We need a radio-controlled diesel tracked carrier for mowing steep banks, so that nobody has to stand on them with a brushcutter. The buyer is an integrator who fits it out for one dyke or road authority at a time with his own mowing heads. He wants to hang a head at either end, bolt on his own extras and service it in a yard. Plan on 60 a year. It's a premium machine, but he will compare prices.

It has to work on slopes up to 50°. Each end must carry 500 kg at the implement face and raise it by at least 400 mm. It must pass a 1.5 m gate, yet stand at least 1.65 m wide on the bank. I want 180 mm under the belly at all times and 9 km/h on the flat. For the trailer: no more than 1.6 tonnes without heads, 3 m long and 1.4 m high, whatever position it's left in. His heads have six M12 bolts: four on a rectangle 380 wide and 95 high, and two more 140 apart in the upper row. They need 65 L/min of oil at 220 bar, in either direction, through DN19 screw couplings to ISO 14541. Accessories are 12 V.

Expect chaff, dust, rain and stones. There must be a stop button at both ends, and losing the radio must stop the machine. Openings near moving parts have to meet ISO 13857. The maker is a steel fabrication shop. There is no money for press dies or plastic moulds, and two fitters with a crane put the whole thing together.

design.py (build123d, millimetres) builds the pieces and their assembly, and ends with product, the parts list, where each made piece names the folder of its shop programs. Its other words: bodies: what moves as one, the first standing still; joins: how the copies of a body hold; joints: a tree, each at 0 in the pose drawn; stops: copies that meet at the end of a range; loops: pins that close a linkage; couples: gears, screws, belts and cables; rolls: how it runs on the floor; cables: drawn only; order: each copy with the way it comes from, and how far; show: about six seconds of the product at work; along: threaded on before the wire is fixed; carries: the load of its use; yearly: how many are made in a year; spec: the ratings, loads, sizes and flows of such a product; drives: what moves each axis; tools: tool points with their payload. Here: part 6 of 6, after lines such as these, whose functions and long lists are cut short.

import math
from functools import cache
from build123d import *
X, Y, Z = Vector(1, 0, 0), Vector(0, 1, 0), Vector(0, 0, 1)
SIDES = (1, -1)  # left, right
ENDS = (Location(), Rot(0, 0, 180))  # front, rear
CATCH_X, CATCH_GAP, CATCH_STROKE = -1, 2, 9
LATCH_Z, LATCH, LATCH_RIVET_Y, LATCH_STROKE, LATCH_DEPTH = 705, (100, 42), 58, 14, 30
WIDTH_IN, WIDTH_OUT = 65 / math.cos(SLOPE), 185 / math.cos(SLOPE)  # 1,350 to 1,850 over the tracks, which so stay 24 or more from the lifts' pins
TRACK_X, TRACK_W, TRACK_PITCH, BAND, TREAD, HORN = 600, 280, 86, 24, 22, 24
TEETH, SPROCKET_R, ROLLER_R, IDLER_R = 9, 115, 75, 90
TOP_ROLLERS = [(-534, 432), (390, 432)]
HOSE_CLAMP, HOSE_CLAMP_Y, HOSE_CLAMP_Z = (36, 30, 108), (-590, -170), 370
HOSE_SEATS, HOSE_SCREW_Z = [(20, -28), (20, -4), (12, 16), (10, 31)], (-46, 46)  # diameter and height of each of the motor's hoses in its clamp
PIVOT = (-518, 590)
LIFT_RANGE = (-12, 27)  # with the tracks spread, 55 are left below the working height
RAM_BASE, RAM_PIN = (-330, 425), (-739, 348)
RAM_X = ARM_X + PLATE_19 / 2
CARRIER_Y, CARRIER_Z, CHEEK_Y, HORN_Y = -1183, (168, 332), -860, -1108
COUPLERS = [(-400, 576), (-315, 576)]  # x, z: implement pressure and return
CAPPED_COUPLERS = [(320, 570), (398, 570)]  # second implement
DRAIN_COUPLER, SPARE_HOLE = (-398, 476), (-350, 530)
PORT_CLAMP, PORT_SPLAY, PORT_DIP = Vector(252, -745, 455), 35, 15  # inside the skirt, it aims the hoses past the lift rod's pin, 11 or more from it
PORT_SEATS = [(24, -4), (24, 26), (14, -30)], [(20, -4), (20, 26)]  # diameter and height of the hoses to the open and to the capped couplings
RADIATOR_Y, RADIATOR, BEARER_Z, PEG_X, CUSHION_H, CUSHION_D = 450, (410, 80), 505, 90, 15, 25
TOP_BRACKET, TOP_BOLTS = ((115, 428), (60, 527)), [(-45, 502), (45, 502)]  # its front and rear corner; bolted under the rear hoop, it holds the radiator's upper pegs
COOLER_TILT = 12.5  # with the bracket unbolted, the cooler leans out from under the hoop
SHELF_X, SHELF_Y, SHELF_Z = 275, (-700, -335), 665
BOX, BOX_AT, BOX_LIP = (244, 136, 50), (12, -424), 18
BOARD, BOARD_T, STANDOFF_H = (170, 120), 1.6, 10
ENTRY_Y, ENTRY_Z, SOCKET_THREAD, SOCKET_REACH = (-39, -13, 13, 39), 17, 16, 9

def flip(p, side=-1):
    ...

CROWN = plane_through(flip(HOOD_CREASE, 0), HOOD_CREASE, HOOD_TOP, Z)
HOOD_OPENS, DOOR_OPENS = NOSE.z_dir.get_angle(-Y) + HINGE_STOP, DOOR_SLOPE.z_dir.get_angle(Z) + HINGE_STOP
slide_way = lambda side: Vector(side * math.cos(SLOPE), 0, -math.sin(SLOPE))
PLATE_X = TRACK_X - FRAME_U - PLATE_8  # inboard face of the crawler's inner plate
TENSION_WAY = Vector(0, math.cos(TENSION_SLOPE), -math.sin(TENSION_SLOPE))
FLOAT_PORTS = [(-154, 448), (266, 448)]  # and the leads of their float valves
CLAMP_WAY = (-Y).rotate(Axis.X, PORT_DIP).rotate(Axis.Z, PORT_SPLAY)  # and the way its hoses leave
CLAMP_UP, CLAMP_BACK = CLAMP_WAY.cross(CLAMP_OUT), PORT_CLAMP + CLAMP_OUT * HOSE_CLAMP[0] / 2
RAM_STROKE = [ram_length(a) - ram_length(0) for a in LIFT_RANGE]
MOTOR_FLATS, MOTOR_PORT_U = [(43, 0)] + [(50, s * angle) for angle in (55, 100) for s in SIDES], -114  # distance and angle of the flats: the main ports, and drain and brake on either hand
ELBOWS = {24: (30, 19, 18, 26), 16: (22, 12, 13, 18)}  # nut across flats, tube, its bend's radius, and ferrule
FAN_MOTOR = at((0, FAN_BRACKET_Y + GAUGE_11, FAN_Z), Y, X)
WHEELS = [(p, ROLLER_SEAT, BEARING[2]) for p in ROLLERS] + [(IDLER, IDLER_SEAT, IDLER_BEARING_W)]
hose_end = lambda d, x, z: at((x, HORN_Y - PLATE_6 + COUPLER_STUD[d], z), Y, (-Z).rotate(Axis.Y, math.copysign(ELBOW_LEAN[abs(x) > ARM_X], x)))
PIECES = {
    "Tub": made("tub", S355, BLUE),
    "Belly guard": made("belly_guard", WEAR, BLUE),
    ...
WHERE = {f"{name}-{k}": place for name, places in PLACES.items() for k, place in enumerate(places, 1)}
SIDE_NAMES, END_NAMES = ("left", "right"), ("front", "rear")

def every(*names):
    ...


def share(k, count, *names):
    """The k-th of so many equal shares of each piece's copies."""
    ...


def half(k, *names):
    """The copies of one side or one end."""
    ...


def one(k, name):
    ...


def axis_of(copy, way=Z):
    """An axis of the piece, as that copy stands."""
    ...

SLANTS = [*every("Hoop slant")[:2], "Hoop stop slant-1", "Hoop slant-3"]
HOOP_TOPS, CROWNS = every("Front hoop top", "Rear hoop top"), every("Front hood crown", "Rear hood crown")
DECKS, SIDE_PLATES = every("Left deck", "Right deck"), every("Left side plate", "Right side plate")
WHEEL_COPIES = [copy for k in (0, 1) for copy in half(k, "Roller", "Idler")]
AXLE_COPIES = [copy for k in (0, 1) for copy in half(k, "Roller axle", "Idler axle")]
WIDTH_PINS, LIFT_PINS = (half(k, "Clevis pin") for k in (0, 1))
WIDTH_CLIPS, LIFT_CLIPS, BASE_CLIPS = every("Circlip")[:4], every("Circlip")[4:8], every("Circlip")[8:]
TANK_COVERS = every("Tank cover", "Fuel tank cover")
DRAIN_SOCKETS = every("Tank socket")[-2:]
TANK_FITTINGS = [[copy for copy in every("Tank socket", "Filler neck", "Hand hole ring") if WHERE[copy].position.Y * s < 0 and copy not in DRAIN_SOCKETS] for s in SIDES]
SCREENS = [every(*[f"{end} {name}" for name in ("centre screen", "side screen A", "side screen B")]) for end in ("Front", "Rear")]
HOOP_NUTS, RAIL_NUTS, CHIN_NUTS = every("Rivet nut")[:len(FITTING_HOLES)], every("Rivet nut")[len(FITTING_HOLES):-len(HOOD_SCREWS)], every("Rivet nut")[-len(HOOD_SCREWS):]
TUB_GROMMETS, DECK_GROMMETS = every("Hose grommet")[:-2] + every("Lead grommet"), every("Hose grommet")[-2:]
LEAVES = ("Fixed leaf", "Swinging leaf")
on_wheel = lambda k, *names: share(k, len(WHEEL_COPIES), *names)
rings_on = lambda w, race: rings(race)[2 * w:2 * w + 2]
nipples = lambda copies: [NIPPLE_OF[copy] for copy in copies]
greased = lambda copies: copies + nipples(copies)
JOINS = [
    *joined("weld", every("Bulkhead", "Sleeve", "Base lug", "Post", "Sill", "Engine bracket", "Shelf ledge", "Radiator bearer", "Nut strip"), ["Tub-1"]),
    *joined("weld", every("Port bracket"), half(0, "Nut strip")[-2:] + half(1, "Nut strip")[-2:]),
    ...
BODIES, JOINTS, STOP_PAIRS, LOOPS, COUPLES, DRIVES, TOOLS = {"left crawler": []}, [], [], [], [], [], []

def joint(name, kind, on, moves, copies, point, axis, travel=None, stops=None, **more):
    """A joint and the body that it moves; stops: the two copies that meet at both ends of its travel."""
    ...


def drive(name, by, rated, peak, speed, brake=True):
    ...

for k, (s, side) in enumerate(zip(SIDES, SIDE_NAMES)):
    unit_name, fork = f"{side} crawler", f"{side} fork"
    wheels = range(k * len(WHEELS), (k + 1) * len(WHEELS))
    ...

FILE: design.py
for k, (turn, end) in enumerate(zip(ENDS, END_NAMES)):
    spot, raising = lambda *p: (turn * Pos(*p)).position, X * -SIDES[k]
    lift = f"{end} carrier"
    joint(f"{end} lift", "hinge", "hull", lift, half(k, "Lift arm", "Inner hub ring", "Outer hub ring", "Pivot bush", "Rod bearing", "Carrier face", "Implement nut", "Carrier lid", "Horn plate", "Cheek gusset", "Arm washer", "Arm bolt", "Arm nut", "Oil coupling", "Drain coupling", "Coupling nipple", "Dust cap", "Coupling nut", "Drain coupling nut")
          + half(k, "Hose elbow", "Drain elbow") + greased(LIFT_PINS[2 * k:2 * k + 2]) + LIFT_CLIPS[2 * k:2 * k + 2], spot(0, *PIVOT), raising, LIFT_RANGE)
    for n, s in enumerate(SIDES):
        ram, (barrel, piston) = f"{end} ram {n + 1}", share(2 * k + n, 4, "Lift barrel", "Lift rod")
        joint(f"{ram} swing", "hinge", "hull", f"{ram} barrel", [barrel], spot(s * RAM_X, *RAM_BASE), raising)
        joint(ram, "slide", f"{ram} barrel", f"{ram} rod", [piston], spot(s * RAM_X, *RAM_BASE), axis_of(barrel), RAM_STROKE, [barrel, piston])
        LOOPS.append({"between": [f"{ram} rod", lift], "at": spot(s * RAM_X, *RAM_PIN), "axis": X})
    drive(f"{end} lift", share(2 * k, 4, "Lift barrel", "Lift rod"), 5100, 5800, 9)  # both cylinders at 140 and 160 bar, on their least lever of 145
    TOOLS.append({"on": one(k, "Carrier face"), "at": spot(0, CARRIER_Y, sum(CARRIER_Z) / 2), "payload_kg": 500})

    hood = half(k, "Hood nose", "Hood side A", "Hood side B", "Hood tongue", "Hood hinge bar", "Hood rivet") + [CROWNS[k], *SCREENS[k]]
    door = half(k, "Door", "Door hinge bar", "Door rib", "Door screen", "Door rivet", "Latch body", "Latch rivet")
    for n, name, copies, opens, after in ((k, f"{end} hood", hood + every("Light bar", "Light lens", "Lamp screw") * (k == 0), HOOD_OPENS, {f"{end} catch": CATCH_STROKE}),
                                          (k + 2, f"{SIDE_NAMES[k]} door", door, DOOR_OPENS, {f"{SIDE_NAMES[k]} latch": LATCH_STROKE})):
        leaves = [share(n, 4, leaf)[1] for leaf in LEAVES]
        joint(name, "hinge", "hull", f"{name} panel", copies + share(n, 4, "Swinging leaf", "Swinging leaf screw"), WHERE[leaves[0]].position, -axis_of(leaves[0], X), (0, opens), after=after, holds_by=leaves)
        STOP_PAIRS.append({"joint": name, "at": opens, "between": leaves})
    plunger, latch = half(k, "Plunger body", "Plunger pin"), half(k, "Latch body", "Latch bolt")
    joint(f"{end} catch", "slide", "hull", f"{end} plunger", plunger[1:], WHERE[plunger[1]].position, axis_of(plunger[1]), (0, CATCH_STROKE), plunger, holds_by=plunger)
    joint(f"{SIDE_NAMES[k]} latch", "slide", f"{SIDE_NAMES[k]} door panel", f"{SIDE_NAMES[k]} bolt", latch[1:], WHERE[latch[1]].position, Z, (0, LATCH_STROKE), latch, holds_by=latch)

joint("fan", "hinge", "hull", "fan wheel", every("Fan shaft", "Fan", "Fan hub", "Fan washer", "Fan screw"), FAN_MOTOR.position, Y)
drive("fan", every("Fan motor", "Fan shaft"), 7.5, 11.5, 20400, brake=False)  # 6 cm3 at 90 and 135 bar; 3,400 rpm
BODIES["hull"] = [copy for copy in WHERE if not any(copy in copies for copies in BODIES.values())]

# ---------------------------------------------------------------- Order of assembly


def put(copies, way, travel):
    return [{"put": copies, "from": Vector(way), "travel": travel}]


def first(*copies):
    return [{"put": list(copies)}]


def by_path(copies, *moves):
    return [{"put": copies, "path": [Vector(move) for move in moves]}]


def sorted_by(way_of, copies, travel):
    """One step for all copies that come the same way."""
    ways = {}
    for copy in copies:
        ways.setdefault(tuple(round(v, 4) + 0 for v in way_of(copy)), []).append(copy)
    return [step for way, together in ways.items() for step in put(together, way, travel)]


def axially(copies, travel):
    return sorted_by(axis_of, copies, travel)


def fasten(*lots):
    """Washers, screws, nuts and rivets, lot by lot, each along its own axis."""
    return [step for lot in lots for step in axially(lot, 80)]


def group(name, *steps):
    return [{"group": name, "steps": [step for part in steps for step in part]}]


def sideways(copies, travel):
    """From outside."""
    return sorted_by(lambda copy: X * math.copysign(1, WHERE[copy].position.X), copies, travel)


def tank_steps(k):
    name, strainer = ("oil tank", "fuel tank")[k], "Strainer-1"
    top = group(f"{name} top", first(TANK_COVERS[k]), put(TANK_FITTINGS[k], Z, 60), (put(["Pick-up pipe-1"], -Z, 40) + put(["Strainer clip-1"], -axis_of(strainer), 60) + put([strainer], -axis_of(strainer), 60)) * (k == 0))
    return group(name, first(*half(k, "Tank tray")), put(half(k, "Tank baffle") + ["Swirl pot-1"] * k, Z, 250), fasten([DRAIN_SOCKETS[k]]), top, put([f"@{name} top"], Z, 250),
                 fasten(*[half(k, piece) for piece in ("Drain plug", "Tank vent", "Hand hole gasket", "Hand hole lid", "Hand hole screw")])) + put([f"@{name}"], Z, 900)


def hinge_steps(n):
    """The three hinges of the n-th hood or door, screwed to it."""
    return put(share(n, 4, *LEAVES), axis_of(share(n, 4, LEAVES[1])[0]), 60) + fasten(share(n, 4, "Swinging leaf screw"))


def hood_steps(k):
    name, out, left, (centre, *sides) = f"{END_NAMES[k]} hood", Y * -SIDES[k], X * SIDES[k], SCREENS[k]
    lamps = put(every("Light bar", "Light lens"), CROWN.z_dir, 100) + fasten(every("Lamp screw"))
    return group(name, first(CROWNS[k]), put(half(k, "Hood side A"), left, 400), put(half(k, "Hood side B"), -left, 400), put(half(k, "Hood nose"), out, 200), put(half(k, "Hood tongue"), -Z, 700),
                 axially(half(k, "Hood hinge bar"), 700), by_path([centre], Z * -100, out * -900), put(sides[:1], -left - Z - out, 200), put(sides[1:], left - Z - out, 200),
                 fasten(half(k, "Hood rivet")), lamps * (k == 0), hinge_steps(k)) + [{**put([f"@{name}"], out, 700)[0], "aside": {one(k, "Plunger pin"): left * CATCH_STROKE}}]


def door_steps(k):
    name, inward = f"{SIDE_NAMES[k]} door", X * -SIDES[k]
    return group(name, first(*half(k, "Door")), put(half(k, "Door hinge bar"), inward, 100), put(half(k, "Door rib"), inward, 200), put(half(k, "Door screen"), inward - Z / 3, 300), put(half(k, "Latch body", "Latch bolt"), inward, 100),
                 fasten(half(k, "Door rivet", "Latch rivet")), hinge_steps(k + 2)) + by_path([f"@{name}"], Z * 12, inward * -400)


def lift_steps(n):
    """The n-th lift arm and its cylinder."""
    arm, ram, (inner, outer) = one(n, "Lift arm"), share(n, 4, "Lift barrel", "Lift rod"), share(n, 4, "Pivot bush")
    out, pins, washers = axis_of(inner), share(n, 4, "Stub pin", "Pivot pin"), share(n, 4, "Stub washer", "Pivot washer")
    return (group(f"arm {n + 1}", first(arm), fasten(share(n, 4, "Inner hub ring", "Outer hub ring")), put([inner], -out, 60), put([outer], out, 60), put([one(n, "Rod bearing")], -out, 60),
                  put(ram, -axis_of(ram[0]), 100), fasten([LIFT_PINS[n]], nipples([LIFT_PINS[n]])), put([LIFT_CLIPS[n]], -out, 20))
            + put([f"@arm {n + 1}"], out, 200) + [step for lot in (pins, washers, every("Stub bolt")[n::4]) for step in axially(lot, 130)] + fasten(nipples(pins)))


def carrier_steps(k):
    name, out = f"{END_NAMES[k]} carrier", Y * -SIDES[k]
    return (group(name, first(*half(k, "Carrier face")), *[put(half(k, piece), -out, 350) for piece in ("Implement nut", "Carrier lid", "Horn plate", "Cheek gusset")],
                  fasten(half(k, "Oil coupling", "Drain coupling", "Coupling nipple"), half(k, "Coupling nut", "Drain coupling nut", "Dust cap"), half(k, "Hose elbow", "Drain elbow")))
            + put([f"@{name}"], out, 400) + fasten(half(k, "Arm washer"), half(k, "Arm bolt"))
            + [step for nut, (inward, back) in zip(half(k, "Arm nut"), ((70, 10), (30, 30)) * 2) for step in by_path([nut], axis_of(nut) * inward, -out * back, Z * -350)])


def wheel_steps(w):
    bearings = [step for pair in zip(rings_on(w, "inner"), rings_on(w, "outer")) for step in put(list(pair), axis_of(pair[0]), 60)]
    return group(f"wheel {w + 1}", first(AXLE_COPIES[w]), put([WHEEL_COPIES[w]], X, 200), bearings, fasten(on_wheel(w, "Shaft seal"), on_wheel(w, "Dirt cap")))


def crawler_steps(k):
    side, out = SIDE_NAMES[k], X * SIDES[k]
    foremost, *rollers, idler = range(k * len(WHEELS), (k + 1) * len(WHEELS))
    beams = [step for n in (2 * k, 2 * k + 1) for step in group(f"beam {n + 1}", first(one(n, "Beam")), put([one(n, "Beam flange")], out, 50), put([one(n, "Slide bush")], -slide_way(SIDES[k]), 550),
                                                                 fasten(share(n, 4, "Puck shim"), share(n, 4, "Wear puck"))) + put([f"@beam {n + 1}"], slide_way(SIDES[k]), 700)]
    motor = group(f"{side} motor", first(*half(k, "Motor body", "Motor case")), put(half(k, "Sprocket"), out, 150), fasten(half(k, "Sprocket screw")))
    fork = group(f"{side} fork", first(*half(k, "Crosshead")), put(half(k, "Fork arm"), TENSION_WAY, 200)) + wheel_steps(idler)
    fork += [step for lot in ([f"@{side} fork"], half(k, "Crosshead bolt"), [f"@wheel {idler + 1}"], half(k, "Slide key")) for step in put(lot, TENSION_WAY, 250)]
    washers, bolts = half(k, "Axle washer"), half(k, "Axle bolt")
    inboard = -len(TOP_ROLLERS)  # all but those on the side plate
    crawler_unit = group(f"{side} crawler", first(*half(k, "Inner plate")), put(half(k, "Flange nut"), out, 100), put([DECKS[k]], out, 200), put(half(k, "Upper motor rib"), out, 200), axially(half(k, "Weld nut", "Deck nut"), 20),
                         put(half(k, "Tension anchor"), -Z, 250), put(half(k, "Motor doubler"), -out, 100), put(half(k, "Rod lug", "Lower motor rib", "Slot rib", "Lashing eye"), -out, 100),
                         fasten([DECK_GROMMETS[k]]),
                         motor, by_path([f"@{side} motor"], out * 58, Y * -300), fasten(half(k, "Motor bolt")),
                         wheel_steps(foremost), by_path([f"@wheel {foremost + 1}"], out * 6, Y * 50, out * 200),  # its rims straddle the sprocket's teeth
                         *[wheel_steps(w) + put([f"@wheel {w + 1}"], out, 200) for w in rollers], fasten(washers[:inboard], bolts[:inboard]),
                         put(half(k, "Tension barrel", "Tension rod"), TENSION_WAY, 450), by_path(half(k, "Anchor bolt"), axis_of(one(k, "Anchor bolt")) * 45, Y * -60, Z * -300), fork, fasten(half(k, "Idler washer", "Key washer", "Keeper"), half(k, "Idler bolt", "Key bolt", "Keeper bolt")),
                         group(f"{side} accumulator", first(*half(k, "Accumulator")), put(half(k, "Pipe clamp")[:1], -Y, 100), put(half(k, "Pipe clamp")[1:], Y, 100)), put([f"@{side} accumulator"], out, 200),
                         put(half(k, "Tension valve"), out, 100), fasten(half(k, "Clamp bolt", "Tension valve screw")),
                         put(half(k, "Hose clamp"), -out, 60), put(half(k, "Hose guard"), -out, 60), fasten(half(k, "Hose guard bolt")),
                         [{"put": half(k, "Track"), "in_place": "wound"}],  # an endless track, levered over the wheels while the idler is drawn back
                         put([SIDE_PLATES[k]], out, 200),
                         fasten(washers[inboard:] + half(k, "Axle boss"), bolts[inboard:] + half(k, "Boss bolt", "Side plate bolt")))
    return beams + axially(half(k, "Bush screw"), 20) + crawler_unit + put([f"@{side} crawler"], out, 500) + axially(half(k, "Flange washer"), 50) + by_path(half(k, "Flange bolt"), out * -76, Z * -300)


def width_pin_steps(n):
    """The pin that joins the n-th width cylinder to its crawler comes up from below."""
    name, pin = f"width pin {n + 1}", WIDTH_PINS[n]
    return group(name, first(pin), fasten(nipples([pin]))) + by_path([f"@{name}"], Y * 60, X * (-60 * SIDES[n // 2]), Z * -300)


def cage_steps():
    tubes = [step for n in range(4) for copy in (one(n, "Hoop corner"), SLANTS[n], one(n, "Hoop leg")) for step in put([copy], -axis_of(copy), 100)]
    return group("cage", first(HOOP_TOPS[0]), tubes[:6], put(every("Roof rail"), Y, 100), put([SLANTS[2], SLANTS[3]], Y, 100), put(half(1, "Hoop corner", "Hoop leg"), Y, 200), put([HOOP_TOPS[1]], Y, 200),
                 fasten(every("Ferrule")), sideways(every("Rope eye"), 100), put(every("Catch plate"), -Z, 100), fasten(half(0, "Plunger body", "Plunger pin"), every("Hoop grommet") + HOOP_NUTS + RAIL_NUTS))


def cooler_steps():
    """Radiator, fan and top bracket go in as one behind the cage, leaning back, and are swung upright on the lower cushions."""
    lean = Z.rotate(Axis.X, -COOLER_TILT)
    return (group("fan drive", first("Fan bracket-1"), put(every("Fan motor", "Fan shaft"), Y, 100), fasten(every("Fan motor bolt")),
                  group("cowl", first("Shroud-1"), put(["Fan ring-1"], -Y, 200)), put(["@cowl"], -Y, 200), put(every("Fan", "Fan hub"), -Y, 200), fasten(["Fan washer-1"], ["Fan screw-1"]))
            + group("top bracket", first("Radiator bracket-1"), put(["Rear catch plate-1"], -Z, 100), fasten(half(1, "Plunger body", "Plunger pin")), put(half(1, "Radiator cushion"), -Z, 100))
            + group("cooler", first("Radiator-1"), put(["@fan drive"], Y, 200), fasten(every("Shroud screw")), put(["@top bracket"], Z, 100))
            + [{**by_path(["@cooler"], lean * 26, (0, 120, 0), (0, 500, 500))[0], "turn": {"at": Vector(0, TOP_BRACKET[0][1], BEARER_Z + CUSHION_H), "axis": X, "angle": -COOLER_TILT}}])


ORDER = [step for part in (
    # The hull is welded
    first("Tub-1"), put(every("Nut strip", "Bulkhead", "Base lug"), Z, 600), put(every("Port bracket"), Z, 400), axially(every("Sleeve"), 600), axially(every("Sleeve collar"), 60), put(every("Engine bracket", "Shelf ledge", "Radiator bearer"), Z, 400),
    sideways(every("Post"), 100), sideways(every("Pin boss"), 100), axially(every("Pivot boss"), 60), axially(every("Ledge nut"), 20),
    *[group(f"sill {k + 1}", first(one(k, "Sill")), fasten(half(k, "Sill nut"))) + put([f"@sill {k + 1}"], X * s, 100) for k, s in enumerate(SIDES)],
    # From here on, each screw that has no lock nut is set with thread-locker
    put(["Belly guard-1"], -Z, 100), fasten(every("Guard screw", "Sill screw"), TUB_GROMMETS + every("Slot trim") + CHIN_NUTS, nipples(every("Sleeve"))),
    # Cylinders, lift arms and tanks
    *[put(share(n, 4, "Width barrel", "Width rod"), axis_of(one(n, "Width barrel")), 600) for n in range(4)], fasten(every("Base pin")), put(BASE_CLIPS, -Y, 8),
    *[lift_steps(n) for n in range(4)], tank_steps(0), tank_steps(1), fasten(every("Tank screw")),
    axially(every("Filler cap", "Suction elbow", "Drain head", "Return fitting", "Level sender"), 240), axially(every("Oil filter", "Fuel filter"), 240),
    # Engine and pumps are lowered as a set
    put(every("Engine mount"), Z, 400), *[by_path(every("Mount bolt")[n:4:2], Z * -30, X * (-120 * s)) for n, s in enumerate(SIDES)],
    group("power unit", first("Engine-1"), sorted_by(lambda copy: axis_of(copy, X), every("Flywheel foot", "Engine foot"), 200), fasten(every("Foot bolt")), put(["Flywheel coupling-1"], -Y, 100), fasten(every("Coupling screw")),
          group("adapter", first("Pump plate-1"), fasten(every("Dowel"))), put(["@adapter"], -Y, 100), axially(every("Bell bolt"), 31),
          *[put([name], -Y, 100) + axially(half(n, "Pump washer"), 31) + axially(half(n, "Pump bolt"), 31) for n, name in enumerate(every("Travel pump", "Implement pump"))],
          put(["Gear pump-1"], -Y, 100), axially(every("Gear pump screw"), 31),
          by_path(["Silencer-1"], (2, -2, 0), X * 200), put(["Air filter-1"], -X, 200), axially(every("Silencer bolt"), 25), fasten(every("Filter bolt"), ["Band clamp-1"])),
    put(["@power unit"], Z, 800), fasten(every("Mount bolt")[4:]),
    put(half(0, "Radiator cushion"), Z, 300), put(every("Air baffle"), Z, 600),
    # Shelf with valves and electrics
    group("valves", first("Valve block-1"), axially(every("Cartridge valve", "Gallery plug"), 100)),
    group("control", first("Control box-1"), axially(every("Box end"), 30), put(every("Standoff", "Lid nut"), -Z, 30), put(every("Box stud"), Z, 100), fasten(every("Box socket", "Supply socket"))),
    group("shelf", first("Shelf-1"), put(["Shelf rib-1"], -Z, 50), fasten(every("Strap nut", "Unit nut")), put(["Battery tray-1"], Z, 100), put(every("Battery pad"), Z, 100), put(["@valves"], Z, 100), put(["@control"], Z, 100), put(every("Receiver", "Isolator", "Relay box"), Z, 100), fasten(every("Valve block screw", "Box nut", "Unit screw")),
          put(["Controller board-1"], Z, 100), fasten(every("Board screw")), put(["Box gasket-1"], Z, 100), fasten(every("Lid spacer")),
          group("lid", first("Box lid-1"), fasten(["Signal horn-1"], ["Horn nut-1"])), put(["@lid"], Z, 100), fasten(every("Lid screw"))),
    put(["@shelf"], Z, 500), fasten(every("Shelf screw")), put(["Battery-1"], Z, 400), put(["Battery strap-1"], Z, 400), fasten(every("Strap screw", "Fused terminal", "Earth terminal")),
    # Cage, cooler and covers
    cage_steps(), put(["@cage"], Z, 600), cooler_steps(), fasten(every("Hoop washer"), every("Hoop bolt")),
    *[put(share(n, 2, "Stop box", "Stop button"), axis_of(one(n, "Stop box")), 100) for n in (0, 1)], put(["Beacon-1"], Z, 100), fasten(every("Fitting screw")),
    put(every("Three-hose clamp", "Two-hose clamp"), Z, 300), axially(every("Port clamp bolt"), 42),
    *[group(f"skirt {k + 1}", first(one(k, "Skirt")), fasten(half(k, "Port trim"))) + put([f"@skirt {k + 1}"], Y * -s, 600) for k, s in enumerate(SIDES)], fasten(every("Skirt screw")), hood_steps(0), hood_steps(1),
    group("roof", first("Roof-1"), fasten(["Aerial-1"], ["Aerial nut-1"]), put(["Header tank-1"], -Z, 100), fasten(every("Header screw"))), put(["@roof"], Z, 200),
    put(["Tail pipe-1"], Z, 200), door_steps(0), door_steps(1), fasten(every("Fixed leaf screw")),
    # Carriers; then the beams go into their sleeves, and each finished crawler unit is bolted to its two from the inboard side
    carrier_steps(0), carrier_steps(1), crawler_steps(0), crawler_steps(1), *[width_pin_steps(n) for n in range(4)], put(WIDTH_CLIPS, -Y, 8),
) for step in part]

# ---------------------------------------------------------------- Hoses and leads

HOSE, LEAD, RED_LEAD = "black rubber", "dark grey plastic", "red plastic"
CABLE_BEND = 3.1  # radius, in diameters


def cable(d, finish, *way):
    """Straight runs from corner to corner. The corners lie on the hull, or on the body that is named before them."""
    body, corners, through = "hull", [], []
    for word in way:
        body, corners = (word, corners) if isinstance(word, str) else (body, corners + [(body, Vector(word))])
    for k, (body, p) in enumerate(corners):
        runs = [(b - a).normalized() for (_, a), (_, b) in zip(corners, corners[1:])][max(k - 1, 0):k + 1]
        back = max(CABLE_BEND * d * math.tan(math.radians(runs[0].get_angle(runs[-1])) / 2), 2) * (len(runs) - 1)
        for point, run in ((p - runs[0] * back, runs[0]), (p + runs[-1] * back, runs[-1])):
            if not through or (point - through[-1][1]).length > 3:
                through.append([body, point, run])
    return {"d": d, "finish": finish, "through": through}


# The hoses to a carrier hang in loops between skirt and arm, long enough for the whole lift: hose end, seat in the port clamp, reach out of each, and the corners between
CARRIER_LOOPS = {
    "pressure": ((24, *COUPLERS[1]), PORT_SEATS[0][0], (52, 54), [(275, -1027, 318), (309, -862, 367)]),
    "return": ((24, *COUPLERS[0]), PORT_SEATS[0][1], (55, 71), [(279, -1035, 380), (290, -848, 408)]),
    "second pressure": ((24, *CAPPED_COUPLERS[0]), PORT_SEATS[1][0], (67, 51), [(277, -1014, 321), (310, -860, 367)]),
    "second return": ((24, *CAPPED_COUPLERS[1]), PORT_SEATS[1][1], (78, 63), [(276, -1007, 363), (294, -841, 414)]),
    "drain": ((16, *DRAIN_COUPLER), PORT_SEATS[0][2], (72, 72), [(265, -1033, 272), (289, -864, 303)]),
}
# The hoses to a motor leave the hull's slot in a U that opens as the crawler slides out, and run forward under the guard: seat, corner at the slot, bow, reach in the clamps, and corners at the motor
MOTOR_LOOPS = {
    "forward": (HOSE_SEATS[0], (316, 112, 385), (489, 256, 346), (50, -642), [(-753, 141), (-849, 141)]),
    "reverse": (HOSE_SEATS[1], (321, 86, 385), (476, 240, 385), (79, -651), [(-785, 181), (-849, 181)]),
    "motor drain": (HOSE_SEATS[2], (330, 64, 385), (425, 200, 420), (45, -684), [(-828, 252), (-863, 202)]),
    "brake": (HOSE_SEATS[3], (333, 48, 385), (427, 197, 436), (43, -701), [(-910, 265), (-901, 210)]),
}
TENSION_LOOPS = {
    "feed": ((325, -20, 385), [(394, -156, 308), (459, -143, 297), (498, 68, 297), (570, 130, 273), (602, 130, 273)]),
    "return": ((315, -42, 385), [(378, -184, 304), (471, -165, 288), (513, 37, 292), (573, 104, 273), (602, 104, 273)]),
}
handed = lambda k, *corners: [(SIDES[k] * x, y, z) for x, y, z in corners]


def carrier_hose(k, name, behind, *inside):
    """From the carrier, through the port clamp, and straight on for so far behind it."""
    end, (d, up), (down, out), (belly, bow) = CARRIER_LOOPS[name]
    side, (_, _, r, ferrule) = math.copysign(1, end[1]), ELBOWS[end[0]]
    hanging = [(hose_end(*end) * Pos(r + ferrule + reach, 0, 6 + r)).position for reach in (0, down)] + [flip(Vector(belly), side)]
    clamped = [flip(Vector(bow), side)] + [flip(PORT_CLAMP + CLAMP_UP * up + CLAMP_WAY * reach, side) for reach in (out, -behind)]
    hanging, clamped = ([(ENDS[k] * Pos(p)).position for p in corners] for corners in (hanging, clamped))
    return cable(d, HOSE, f"{END_NAMES[k]} carrier", *hanging, "hull", *clamped, *inside)


def float_lead(k, n, *inside):
    """Through the tub's side, and over a lift cylinder's hoses to the coil on its valve."""
    s, end, (y, z) = SIDES[k] * SIDES[n], SIDES[k], FLOAT_PORTS[k]
    on_barrel = [(323, -330, 490), (RAM_X, -446, 480), (RAM_X, -442, 458)]
    return cable(3, LEAD, *inside, (s * 323, y, z), f"{END_NAMES[k]} ram {n + 1} barrel", *[(s * p[0], end * p[1], p[2]) for p in on_barrel])

def motor_hose(k, name, *inside):
    (d, z), slot, bow, reach, motor = MOTOR_LOOPS[name]
    clamped = [(PLATE_X - HOSE_CLAMP[0] / 2, y, HOSE_CLAMP_Z + z) for y in reach]
    return cable(d, HOSE, *inside, *handed(k, slot), f"{SIDE_NAMES[k]} crawler", *handed(k, bow, *clamped, *[(TRACK_X + MOTOR_PORT_U, *p) for p in motor]))


def tension_hose(k, name, *inside):
    slot, loop = TENSION_LOOPS[name]
    return cable(10, HOSE, *inside, *handed(k, slot), f"{SIDE_NAMES[k]} crawler", *handed(k, *loop))


HOOD_LEAD = [(70, -1061.6, 403.2), (70, -1030.4, 476.8), (110, -890, 790.4), (110, -884.1, 804.2), (148, -546.2, 1012.2), (148, -554, 1025)]  # from the hinge to a light bar

# Oil. The engine turns the pump stack. The front tank feeds the gear pump and both charge pumps through one line with two tees; the returns go to the tank's filter.
#   Case drains bypass the filter: the motors drain into the pumps' cases, and each pump by a hose of its own (19 and 16 bore, under 2 m/s) into the tank's drain head.
#   Travel, 2 closed loops, 250 bar, relief at 350, 68 L/min: forward, reverse, drain and brake hose to each track motor. Charge pressure opens the brakes.
#   Implements, closed loop, 250 bar, 75 L/min, either way: the selector on the pump joins it to one of four pairs of couplings, two on each carrier. Each carrier has a drain.
#   Cylinders, 160 bar, 5 L/min: gear pump, valve block, two hoses to each lift cylinder and to each front width cylinder, whose lock valve holds the rear one too.
#     A lift floats while the coils on its two cylinders open both chambers to their hoses, which its valve at rest joins to the tank.
#     Each tension valve has a feed and a return. The unloading valve shuts while a cylinder works; open, it leaves 70 bar standing, so that the tensioners are always fed.
#   Fan, 90 bar, relief at 135, 22 L/min: gear pump, fan motor, oil cooler, return filter. The fan has no lead: the valve on its motor sets its speed.
# Coolant. Head and radiator bleed into the header tank under the roof, which holds the pressure cap and feeds the water pump's inlet.
# Rails, with their currents at the alternator's 14.4 V. Each lead holds the supply and the return of its unit; starter, its solenoid, alternator and glow plugs return by the earth lead.
#   12 V, 250 A fuse on the battery's pole: isolator, starter, 60 A alternator and relay box.
#   12 V, from the isolator, 10 A fuse each: the two accessory outlets that come loose with the machine.
#   12 V, relay box, a 70 A relay and a 50 A fuse each: starter solenoid (40 A to pull in) and glow plugs. The board only feeds the relays' coils (J8, 0.2 A).
#   12 V, from the relay box's feed to J1 of the controller board, 30 A fuse, 26 A with all on: light bars (J3, 1.8 A each), beacon (J3, 1 A) and horn (J10).
#   AUX, 10.5 V or more: a step-up converter holds it through the starter's dip, for the receiver (J2, CAN), the stop relays' coils and the 5 V regulator.
#   12 V after the stop relays K1 and K2, in series, 40 A each for 20 A with all on: travel and implement pump coils and brake valve (J4, 1.2 A each), the four cylinder valves (J5, J6, 1.8 A),
#     each lift's two float coils (J5, 1.6 A), the fan and unloading valves (J7, 1.8 A), the selector's two coils (J7, 1.2 A), the engine's throttle and fuel solenoids (J8, 1.2 A) and the coils of the relay box.
#     Each output is switched on its plus side, and has a 2.6 A resettable fuse and a flyback diode; each pump's coils return through a shunt that regulates and watches their current.
#   Stop circuit, two channels: front button (J3), rear button (J7) and receiver (J2) in series with each relay's coil. Either one cuts fuel and pumps, and the brakes close.
#     The processor reads both channels and both contacts, tries each relay before a start, and drops both on a fault or when its watchdog runs out.
#   5 V, 0.2 A: regulator on the board, for processor and CAN. The tank senders and the engine's switches are inputs on J8.
# Each of the board's plugs leads to a keyed socket in the control box's end. Ties, the plugs at the units and most hose ends are left out
CABLES = [
    cable(50, HOSE, (-215, 80, 820), (-215, 105, 820), (-135, 375, 825), (185, 379, 850), (185, 219, 850)),  # intake air
    cable(38, HOSE, (-45, 247, 915), (-45, 282, 915), (-45, 350, 955), (-45, 385, 955)),  # coolant to the radiator
    cable(38, HOSE, (-85, 385, 585), (-85, 370, 585), (-85, 302, 600), (-85, 287, 600)),  # coolant to the engine
    cable(8, HOSE, (-86, -163, 898), (-86, -163, 917), (-133, 71, 1003), (-133, 115, 1003)),  # bleed from the head to the header tank
    cable(8, HOSE, (-120, 385, 994), (-120, 370, 994), (-133, 340, 1003), (-133, 325, 1003)),  # bleed from the radiator
    cable(16, HOSE, (-133, 220, 903), (-133, 220, 845), (-239, 137, 864), (-265, 195, 716), (-258, 247, 585), (-132, 247, 585)),  # header tank to the water pump
    cable(42, HOSE, (-110, -965, 525), (-90, -965, 525), (110, -965, 510), (110, -833, 510)),  # suction, to the gear pump's tee
    cable(38, HOSE, (110, -784.7, 510), (110, -724.7, 510)),  # on to the implement pump's tee
    cable(34, HOSE, (110, -676.7, 510), (110, -588.7, 510)),  # on to the travel pump
    cable(28, HOSE, (-58, -545, 570), (-105, -545, 570), (-160, -612, 526.5), (-160, -650, 526.5)),  # travel pump's case drain
    cable(22, HOSE, (-56, -642, 526.5), (-102.8, -642, 526.5), (-129.4, -664.3, 526.5)),  # implement pump's case drain
    carrier_hose(0, "pressure", 49, (-200, -635, 568), (-93, -712, 590), (-60, -712, 590)),
    carrier_hose(0, "return", 58, (-195, -674, 636), (-88, -748, 590), (-60, -748, 590)),
    carrier_hose(0, "second pressure", 34, (192, -652, 543), (109, -712, 590), (60, -712, 590)),
    carrier_hose(0, "second return", 57, (120, -736, 571), (83, -748, 590), (60, -748, 590)),
    carrier_hose(0, "drain", 42, (-197, -656, 476), (-159, -650, 494), (-93, -667, 516), (-56, -667, 516)),
    carrier_hose(1, "pressure", 61, (230, 427, 462), (254, -61, 571), (182, -511, 561), (103, -640, 590), (60, -640, 590)),
    carrier_hose(1, "return", 60, (254, 477, 529), (254, -63, 609), (178, -531, 620), (109, -676, 590), (60, -676, 590)),
    carrier_hose(1, "second pressure", 48, (-231, 549, 537), (-261, -63, 555), (-224, -280, 560), (-188, -586, 589), (-100, -640, 590), (-60, -640, 590)),
    carrier_hose(1, "second return", 92, (-212, 481, 448), (-186, -255, 609), (-229, -564, 606), (-190, -665, 629), (-84, -676, 590), (-60, -676, 590)),
    carrier_hose(1, "drain", 35, (225, 600, 428), (155, 88, 524), (230, -305, 537), (103, -330, 585), (58, -330, 585)),
    motor_hose(0, "forward", (72, -408, 502), (106, -408, 502), (175, -320, 441), (174, -195, 417), (238, 112, 385)),
    motor_hose(0, "reverse", (72, -364, 502), (150, -364, 502), (210, -329, 418), (189, -29, 257), (245, 86, 385)),
    motor_hose(0, "motor drain", (58, -450, 575), (81, -450, 575), (207, -294, 527), (250, -138, 471), (253, 64, 385)),
    motor_hose(0, "brake", (58, -450, 545), (80, -450, 545), (154, -373, 440), (204, -73, 339), (271, 48, 385)),
    tension_hose(0, "feed", (40, -818, 570), (67, -818, 570), (125, -677, 534), (250, -159, 328), (260, -20, 385)),
    tension_hose(0, "return", (-145, -896, 490), (-122, -936, 490), (-74, -874, 464), (131, -517, 467), (151, -162, 358), (277, -42, 385)),
    motor_hose(1, "forward", (-72, -538, 502), (-126, -538, 502), (-166, -274, 400), (-206, -13, 388), (-236, 112, 385)),
    motor_hose(1, "reverse", (-72, -494, 502), (-124, -494, 502), (-252, -203, 530), (-206, 32, 500), (-244, 86, 385)),
    motor_hose(1, "motor drain", (-58, -450, 575), (-129, -450, 575), (-266, -344, 407), (-251, -26, 374), (-254, 64, 385)),
    motor_hose(1, "brake", (-58, -450, 545), (-81, -450, 545), (-145, -309, 403), (-168, -148, 431), (-271, 48, 385)),
    tension_hose(1, "feed", (-40, -818, 510), (-71, -818, 510), (-150, -489, 485), (-190, -240, 448), (-267, -20, 385)),
    tension_hose(1, "return", (-190, -870, 490), (-232, -870, 490), (-245, -756, 530), (-278, -237, 443), (-263, -79, 397), (-259, -42, 385)),
    *[cable(10, HOSE, f"{side} crawler", *handed(k, (612, 190, 273), (612, 195, 273), (600, 290, 296), (600, 290, 214), (600, 432, 129), (600, 446, 189.5))) for k, side in enumerate(SIDE_NAMES)],  # tension cylinder
    *[cable(10, HOSE, f"{side} crawler", *handed(k, (632, 190, 273), (632, 220, 273), (560, 252, 392), (560, 212, 392))) for k, side in enumerate(SIDE_NAMES)],  # accumulator
    cable(16, HOSE, (40, -865, 568), (70, -865, 568), (222, -589, 609), (229, -134, 587), (235, 467, 557), (224, 593, 612), (57, 645, 750), (38, 645, 750)),  # fan feed
    cable(16, HOSE, (-38, 645, 750), (-92, 645, 750), (-84, 741, 804), (217, 644, 853), (251, 336, 871), (150, 334, 900), (150, 385, 900)),  # fan to the oil cooler
    cable(16, HOSE, (150, 385, 600), (150, 375, 600), (227, -223, 399), (240, -438, 399), (215, -685, 455), (6, -829, 475), (-121, -870, 490), (-130, -870, 490)),  # oil cooler to the filter
    cable(12, HOSE, (-40, -818, 540), (-116, -818, 540), (-174, -668, 591), (-218, -364, 646), (-218, -411, 710), (-218, -430, 710)),  # valve block feed
    cable(12, HOSE, (-218, -430, 680), (-218, -406, 680), (-254, -377, 633), (-204, -618, 493), (-197, -722, 483), (-191, -816, 490), (-175, -844, 490)),  # valve block return
    cable(10, HOSE, (-190, -500, 695), (-167, -500, 695), (-73, -332, 472), (143, -401, 442), (192.8, -421, 427.6), (171.2, -421, 373.7)),  # left width out
    cable(10, HOSE, (-190, -500, 725), (-165, -500, 725), (-132, -495, 591), (-65, -449, 470), (206, -406, 447), (197.2, -421, 363.3)),  # left width in
    cable(10, HOSE, (223.2, -421, 353), (228, -421, 365), (211, -362, 464), (137, 25, 417), (220, 392, 400), (208, 476, 390.3), (197.2, 476, 363.3)),  # left rear width out
    cable(10, HOSE, (249.2, -421, 342.6), (262.2, -421, 375), (265, -287, 365), (272, 46, 326), (256, 396, 468), (228.8, 476, 366.9), (223.2, 476, 353)),  # left rear width in
    cable(10, HOSE, (-190, -460, 695), (-160, -460, 695), (-147, -365, 520), (-179.8, -318.5, 395.1), (-171.2, -318.5, 373.7)),  # right width out
    cable(10, HOSE, (-190, -460, 725), (-131, -460, 725), (-165, -553, 652), (-202.8, -318.5, 377.3), (-197.2, -318.5, 363.3)),  # right width in
    cable(10, HOSE, (-223.2, -318.5, 353), (-235.5, -318.5, 383.6), (-275, -29, 361), (-265, 183, 374), (-230, 471, 395), (-208.4, 578.5, 391.2), (-197.2, 578.5, 363.3)),  # right rear width out
    cable(10, HOSE, (-249.2, -318.5, 342.6), (-262.2, -318.5, 375), (-256, 15, 344), (-251, 198, 379), (-252, 339, 404), (-234, 578.5, 379.9), (-223.2, 578.5, 353)),  # right rear width in
    cable(10, HOSE, (-190, -580, 695), (-174, -580, 695), (-140, -565, 651), (153, -472, 645), (220, -191, 542), (271, -172, 476), (334, -172, 476), "front ram 1 barrel", (334, -340, 471), (334, -378, 464)),  # front ram 1 up
    cable(10, HOSE, (-190, -580, 725), (-165, -580, 725), (-145, -542, 647), (32, -425, 651), (245, -265, 633), (257, -136, 476), (349, -136, 476), "front ram 1 barrel", (349, -340, 471), (349, -378, 464)),  # front ram 1 down
    cable(10, HOSE, (-246, -580, 695), (-277, -580, 695), (-284, -334, 698), (-275, -244, 625), (-261, -150, 534), (-250, -172, 476), (-334, -172, 476), "front ram 2 barrel", (-334, -340, 471), (-334, -378, 464)),  # front ram 2 up
    cable(10, HOSE, (-246, -580, 725), (-287, -580, 725), (-265, -263, 695), (-278, -162, 661), (-251, -136, 476), (-349, -136, 476), "front ram 2 barrel", (-349, -340, 471), (-349, -378, 464)),  # front ram 2 down
    cable(10, HOSE, (-246, -540, 695), (-272, -540, 695), (-281, -511, 728), (-252, -309, 692), (-234, 158, 530), (-259, 284, 476), (-334, 284, 476), "rear ram 1 barrel", (-334, 340, 471), (-334, 378, 464)),  # rear ram 1 up
    cable(10, HOSE, (-246, -540, 725), (-273, -540, 725), (-281, -517, 777), (-220, -88, 639), (-219, 226, 511), (-251, 248, 476), (-349, 248, 476), "rear ram 1 barrel", (-349, 340, 471), (-349, 378, 464)),  # rear ram 1 down
    cable(10, HOSE, (-190, -540, 695), (-154, -540, 695), (-146, -441, 769), (191, -117, 703), (279, 90, 591), (252, 284, 476), (334, 284, 476), "rear ram 2 barrel", (334, 340, 471), (334, 378, 464)),  # rear ram 2 up
    cable(10, HOSE, (-190, -540, 725), (-161, -540, 725), (-114, -409, 831), (118, -188, 773), (161, 114, 633), (232, 248, 476), (349, 248, 476), "rear ram 2 barrel", (349, 340, 471), (349, 378, 464)),  # rear ram 2 down
    cable(10, HOSE, (0, 785, 490), (0, 778, 490), (-134, 354, 461), (-225, 45, 650), (-185, 45, 650)),  # fuel feed
    cable(8, HOSE, (-185, 85, 650), (-213, 85, 650), (-249, 340, 456), (-142, 818, 516), (0, 869, 516.5), (0, 869, 491.5)),  # fuel return
    cable(10, RED_LEAD, (152, -544, 871), (196, -544, 871), (137, -501, 693), (181, -501, 693)),  # battery plus
    cable(10, RED_LEAD, (181, -479, 693), (154, -479, 693), (146, -448, 707), (161, -347, 705), (175, -213, 668), (175, -188, 668)),  # starter
    cable(10, LEAD, (-110, -518, 858), (-110, -507, 858), (-70, -195, 760), (-70, -190, 760)),  # earth
    cable(8, RED_LEAD, (165, -78, 662), (165, -52, 662), (144, -52, 706), (108, -198, 706), (-104, -200, 706), (-196, 24, 708), (-190, 130, 715), (-190, 132, 715)),  # alternator
    cable(8, RED_LEAD, (186, -479, 698), (186, -479, 706), (169, -467, 737), (232, -420, 757), (232, -420, 725)),  # relay feed
    cable(5, RED_LEAD, (226, -377, 710), (226, -362, 710), (200, -260, 665), (175, -215, 654), (175, -188, 654)),  # starter solenoid
    cable(6, RED_LEAD, (238, -377, 710), (238, -365, 710), (2, -235, 831), (-60, -196, 860), (-60, -183, 860)),  # glow plugs
    cable(5, RED_LEAD, (164, -460.5, 682), (172, -460.5, 682), (204, -422, 705), (212, -422, 705)),  # board plus
    cable(5, LEAD, (164, -465.5, 682), (189, -465.5, 682), (115, -470, 848), (-110, -544, 907), (-110, -544, 870)),  # board minus
    cable(7, LEAD, (164, -437, 682), (183, -437, 682), (271, -476, 713), (215, -588, 758), (215, -588, 727)),  # receiver
    cable(4, LEAD, (164, -408.9, 679.9), (179, -408.9, 679.9), (147, -448, 916), (130, -469.5, 1043), (130, -469.5, 1088)),  # front stop
    cable(4, LEAD, (164, -408.9, 684.1), (179, -408.9, 684.1), (155, -376, 806), (-35, -469.5, 1030), (-35, -469.5, 1088)),  # beacon
    cable(4, LEAD, (164, -413.1, 679.9), (182, -413.1, 679.9), (159, -514, 780), (152, -678, 713), (123, -853, 606), (70, -1013, 452), (70, -1013, 385), "front hood panel", *handed(0, *HOOD_LEAD)),  # left light bar
    cable(4, LEAD, (164, -413.1, 684.1), (177, -413.1, 684.1), (174, -459, 745), (155, -697, 710), (-34, -990, 533), (-70, -1013, 448), (-70, -1013, 385), "front hood panel", *handed(1, *HOOD_LEAD)),  # right light bar
    cable(4, LEAD, (164, -387.2, 680.7), (185, -387.2, 680.7), (154, -386, 620), (85, -386, 620)),  # left travel pump
    cable(4, LEAD, (164, -382.8, 680.7), (174, -382.8, 680.7), (194, -392, 656), (92, -516, 620), (85, -516, 620)),  # right travel pump
    cable(4, LEAD, (164, -385, 684.6), (174, -385, 684.6), (220, -391, 651), (181, -675.7, 628), (75, -675.7, 628)),  # implement pump
    cable(4, LEAD, (-140, -465.5, 682), (-151, -465.5, 682), (-162, -520, 740), (-181, -580, 795), (-192, -580, 795)),  # front lift valve
    cable(4, LEAD, (-140, -460.5, 682), (-151, -460.5, 682), (-182, -540, 795), (-192, -540, 795)),  # rear lift valve
    float_lead(0, 0, (-140, -465.5, 687), (-161, -465.5, 687), (-143, -459, 654), (108, -344, 634), (231, -288, 577), (276, -154, 448)),
    float_lead(0, 1, (-140, -460.5, 686.5), (-145, -460.5, 686.5), (-189, -410, 683), (-271, -171, 513), (-272, -154, 448)),
    float_lead(1, 0, (-140, -465.5, 677.5), (-148, -465.5, 677.5), (-204, -399, 738), (-278, 104, 599), (-270, 266, 448)),
    float_lead(1, 1, (-140, -460.5, 677.5), (-189, -460.5, 677.5), (-150, -420, 735), (106, -187, 743), (269, 220, 577), (270, 266, 448)),
    cable(4, LEAD, (-140, -439.5, 682), (-156, -439.5, 682), (-127, -500, 795), (-192, -500, 795)),  # left width valve
    cable(4, LEAD, (-140, -434.5, 682), (-150, -434.5, 682), (-182, -460, 795), (-192, -460, 795)),  # right width valve
    cable(4, LEAD, (-140, -408.9, 684.1), (-149, -408.9, 684.1), (-189, -323, 701), (-209, -183, 719), (-229, 151, 755), (-235, 278, 806), (-246, 470, 877.8), (-302, 470, 902)),  # rear stop
    cable(4, LEAD, (-140, -408.9, 679.9), (-148, -408.9, 679.9), (-223, -352, 695), (-309, 168, 808), (-247, 412, 869), (-214, 588, 885), (0, 648, 859), (0, 648, 847)),  # fan valve
    cable(4, LEAD, (-140, -413.1, 684.1), (-175, -413.1, 684.1), (-144, -617, 617), (-74, -723, 631), (0, -818.7, 650), (0, -818.7, 635)),  # unloading valve
    cable(4, LEAD, (-140, -413.1, 679.9), (-171, -413.1, 679.9), (-140, -610, 616), (-81, -700, 632), (-46, -740.7, 645), (-39, -740.7, 645)),  # selector
    cable(5, LEAD, (-140, -382.5, 684.5), (-169, -382.5, 684.5), (-140, -344, 727), (0, -224, 820), (0, -208, 820)),  # engine
    cable(4, LEAD, (-140, -387.5, 684.5), (-161, -387.5, 684.5), (-114, -429, 769), (232, -390, 740), (232, -390, 725)),  # relay coils
    cable(3, LEAD, (-140, -387.5, 679.5), (-172, -387.5, 679.5), (-108, -532, 636), (109, -666, 614), (140, -703, 516), (140, -703, 501.5)),  # oil sender
    cable(3, LEAD, (-140, -382.5, 679.5), (-162, -382.5, 679.5), (-206, -345, 714), (-194, 220, 517), (-164, 506, 456), (-140, 703, 526.5), (-140, 703, 501.5)),  # fuel sender
    cable(4, LEAD, (215, -633, 725), (215, -633, 733), (147, -491, 817), (84, -248, 935), (100, -97, 1017), (100, -97, 1025)),  # aerial
    *[cable(7, LEAD, *[(BOX_AT[0] + s * x, BOX_AT[1] + y, SHELF_Z + ENTRY_Z) for x in (BOARD[0] / 2, BOX[0] / 2 - SOCKET_REACH)]) for s in SIDES for y in ENTRY_Y],  # from the board's plugs to the sockets
    cable(3, LEAD, (-18, -469, 686), (-18, -469, 700), (52, -399, 700), (52, -399, 712.8)),  # horn
    cable(3, LEAD, "rear plunger", (-51.7, 515, 985), (-206.7, 515, 985), "hull", (-225, 430, 880), (-225, 410, 880), (-262.8, 412, 846.1), (-272, 412, 850)),  # pull cord of the rear catch, tied off behind the door
]


def driving(turns, **moves):
    return {"left track": 360 * turns, "right track": 360 * turns, "roll": TEETH * TRACK_PITCH * turns, **{name.replace("_", " "): value for name, value in moves.items()}}


SHOW = [
    {"light": True, "seconds": 0.3},
    {"move": {"front lift": LIFT_RANGE[1], "rear lift": LIFT_RANGE[1], "fan": 900}, "seconds": 1.2},
    {"move": driving(0.6, left_width=-WIDTH_IN, right_width=-WIDTH_IN, fan=1800), "seconds": 1.2},
    {"move": driving(1.4, left_width=WIDTH_OUT, right_width=WIDTH_OUT, fan=3000), "seconds": 1.6},
    {"move": {"front lift": LIFT_RANGE[0], "rear lift": LIFT_RANGE[0], "fan": 3750}, "seconds": 1},
    {"move": driving(0, left_width=0, right_width=0, front_lift=0, rear_lift=0, fan=5040), "seconds": 1.7},
]


def plain(value):
    """The same with lists of numbers in place of vectors."""
    if isinstance(value, dict):
        return {key: plain(v) for key, v in value.items()}
    if isinstance(value, (list, tuple, Vector)):
        return [plain(v) for v in value]
    return round(value, 5) + 0 if isinstance(value, float) else value


product = plain({
    "name": "Radio-controlled tracked slope carrier",
    "yearly": 60,
    "pieces": PIECES,
    "bodies": BODIES,
    "joins": JOINS,
    "joints": JOINTS,
    "stops": STOP_PAIRS,
    "loops": LOOPS,
    "couples": COUPLES,
    "drives": DRIVES,
    "tools": TOOLS,
    "rolls": {"along": -Y, "wheels": []},
    "cables": CABLES,
    "order": ORDER,
    "show": SHOW,
    "carries": [{"on": [tool["on"]], "newtons": round(9.81 * tool["payload_kg"], -2)} for tool in TOOLS],
    "spec": {"grams": 1300000, "size": [2400, None, 1150], "volts": 12},
})
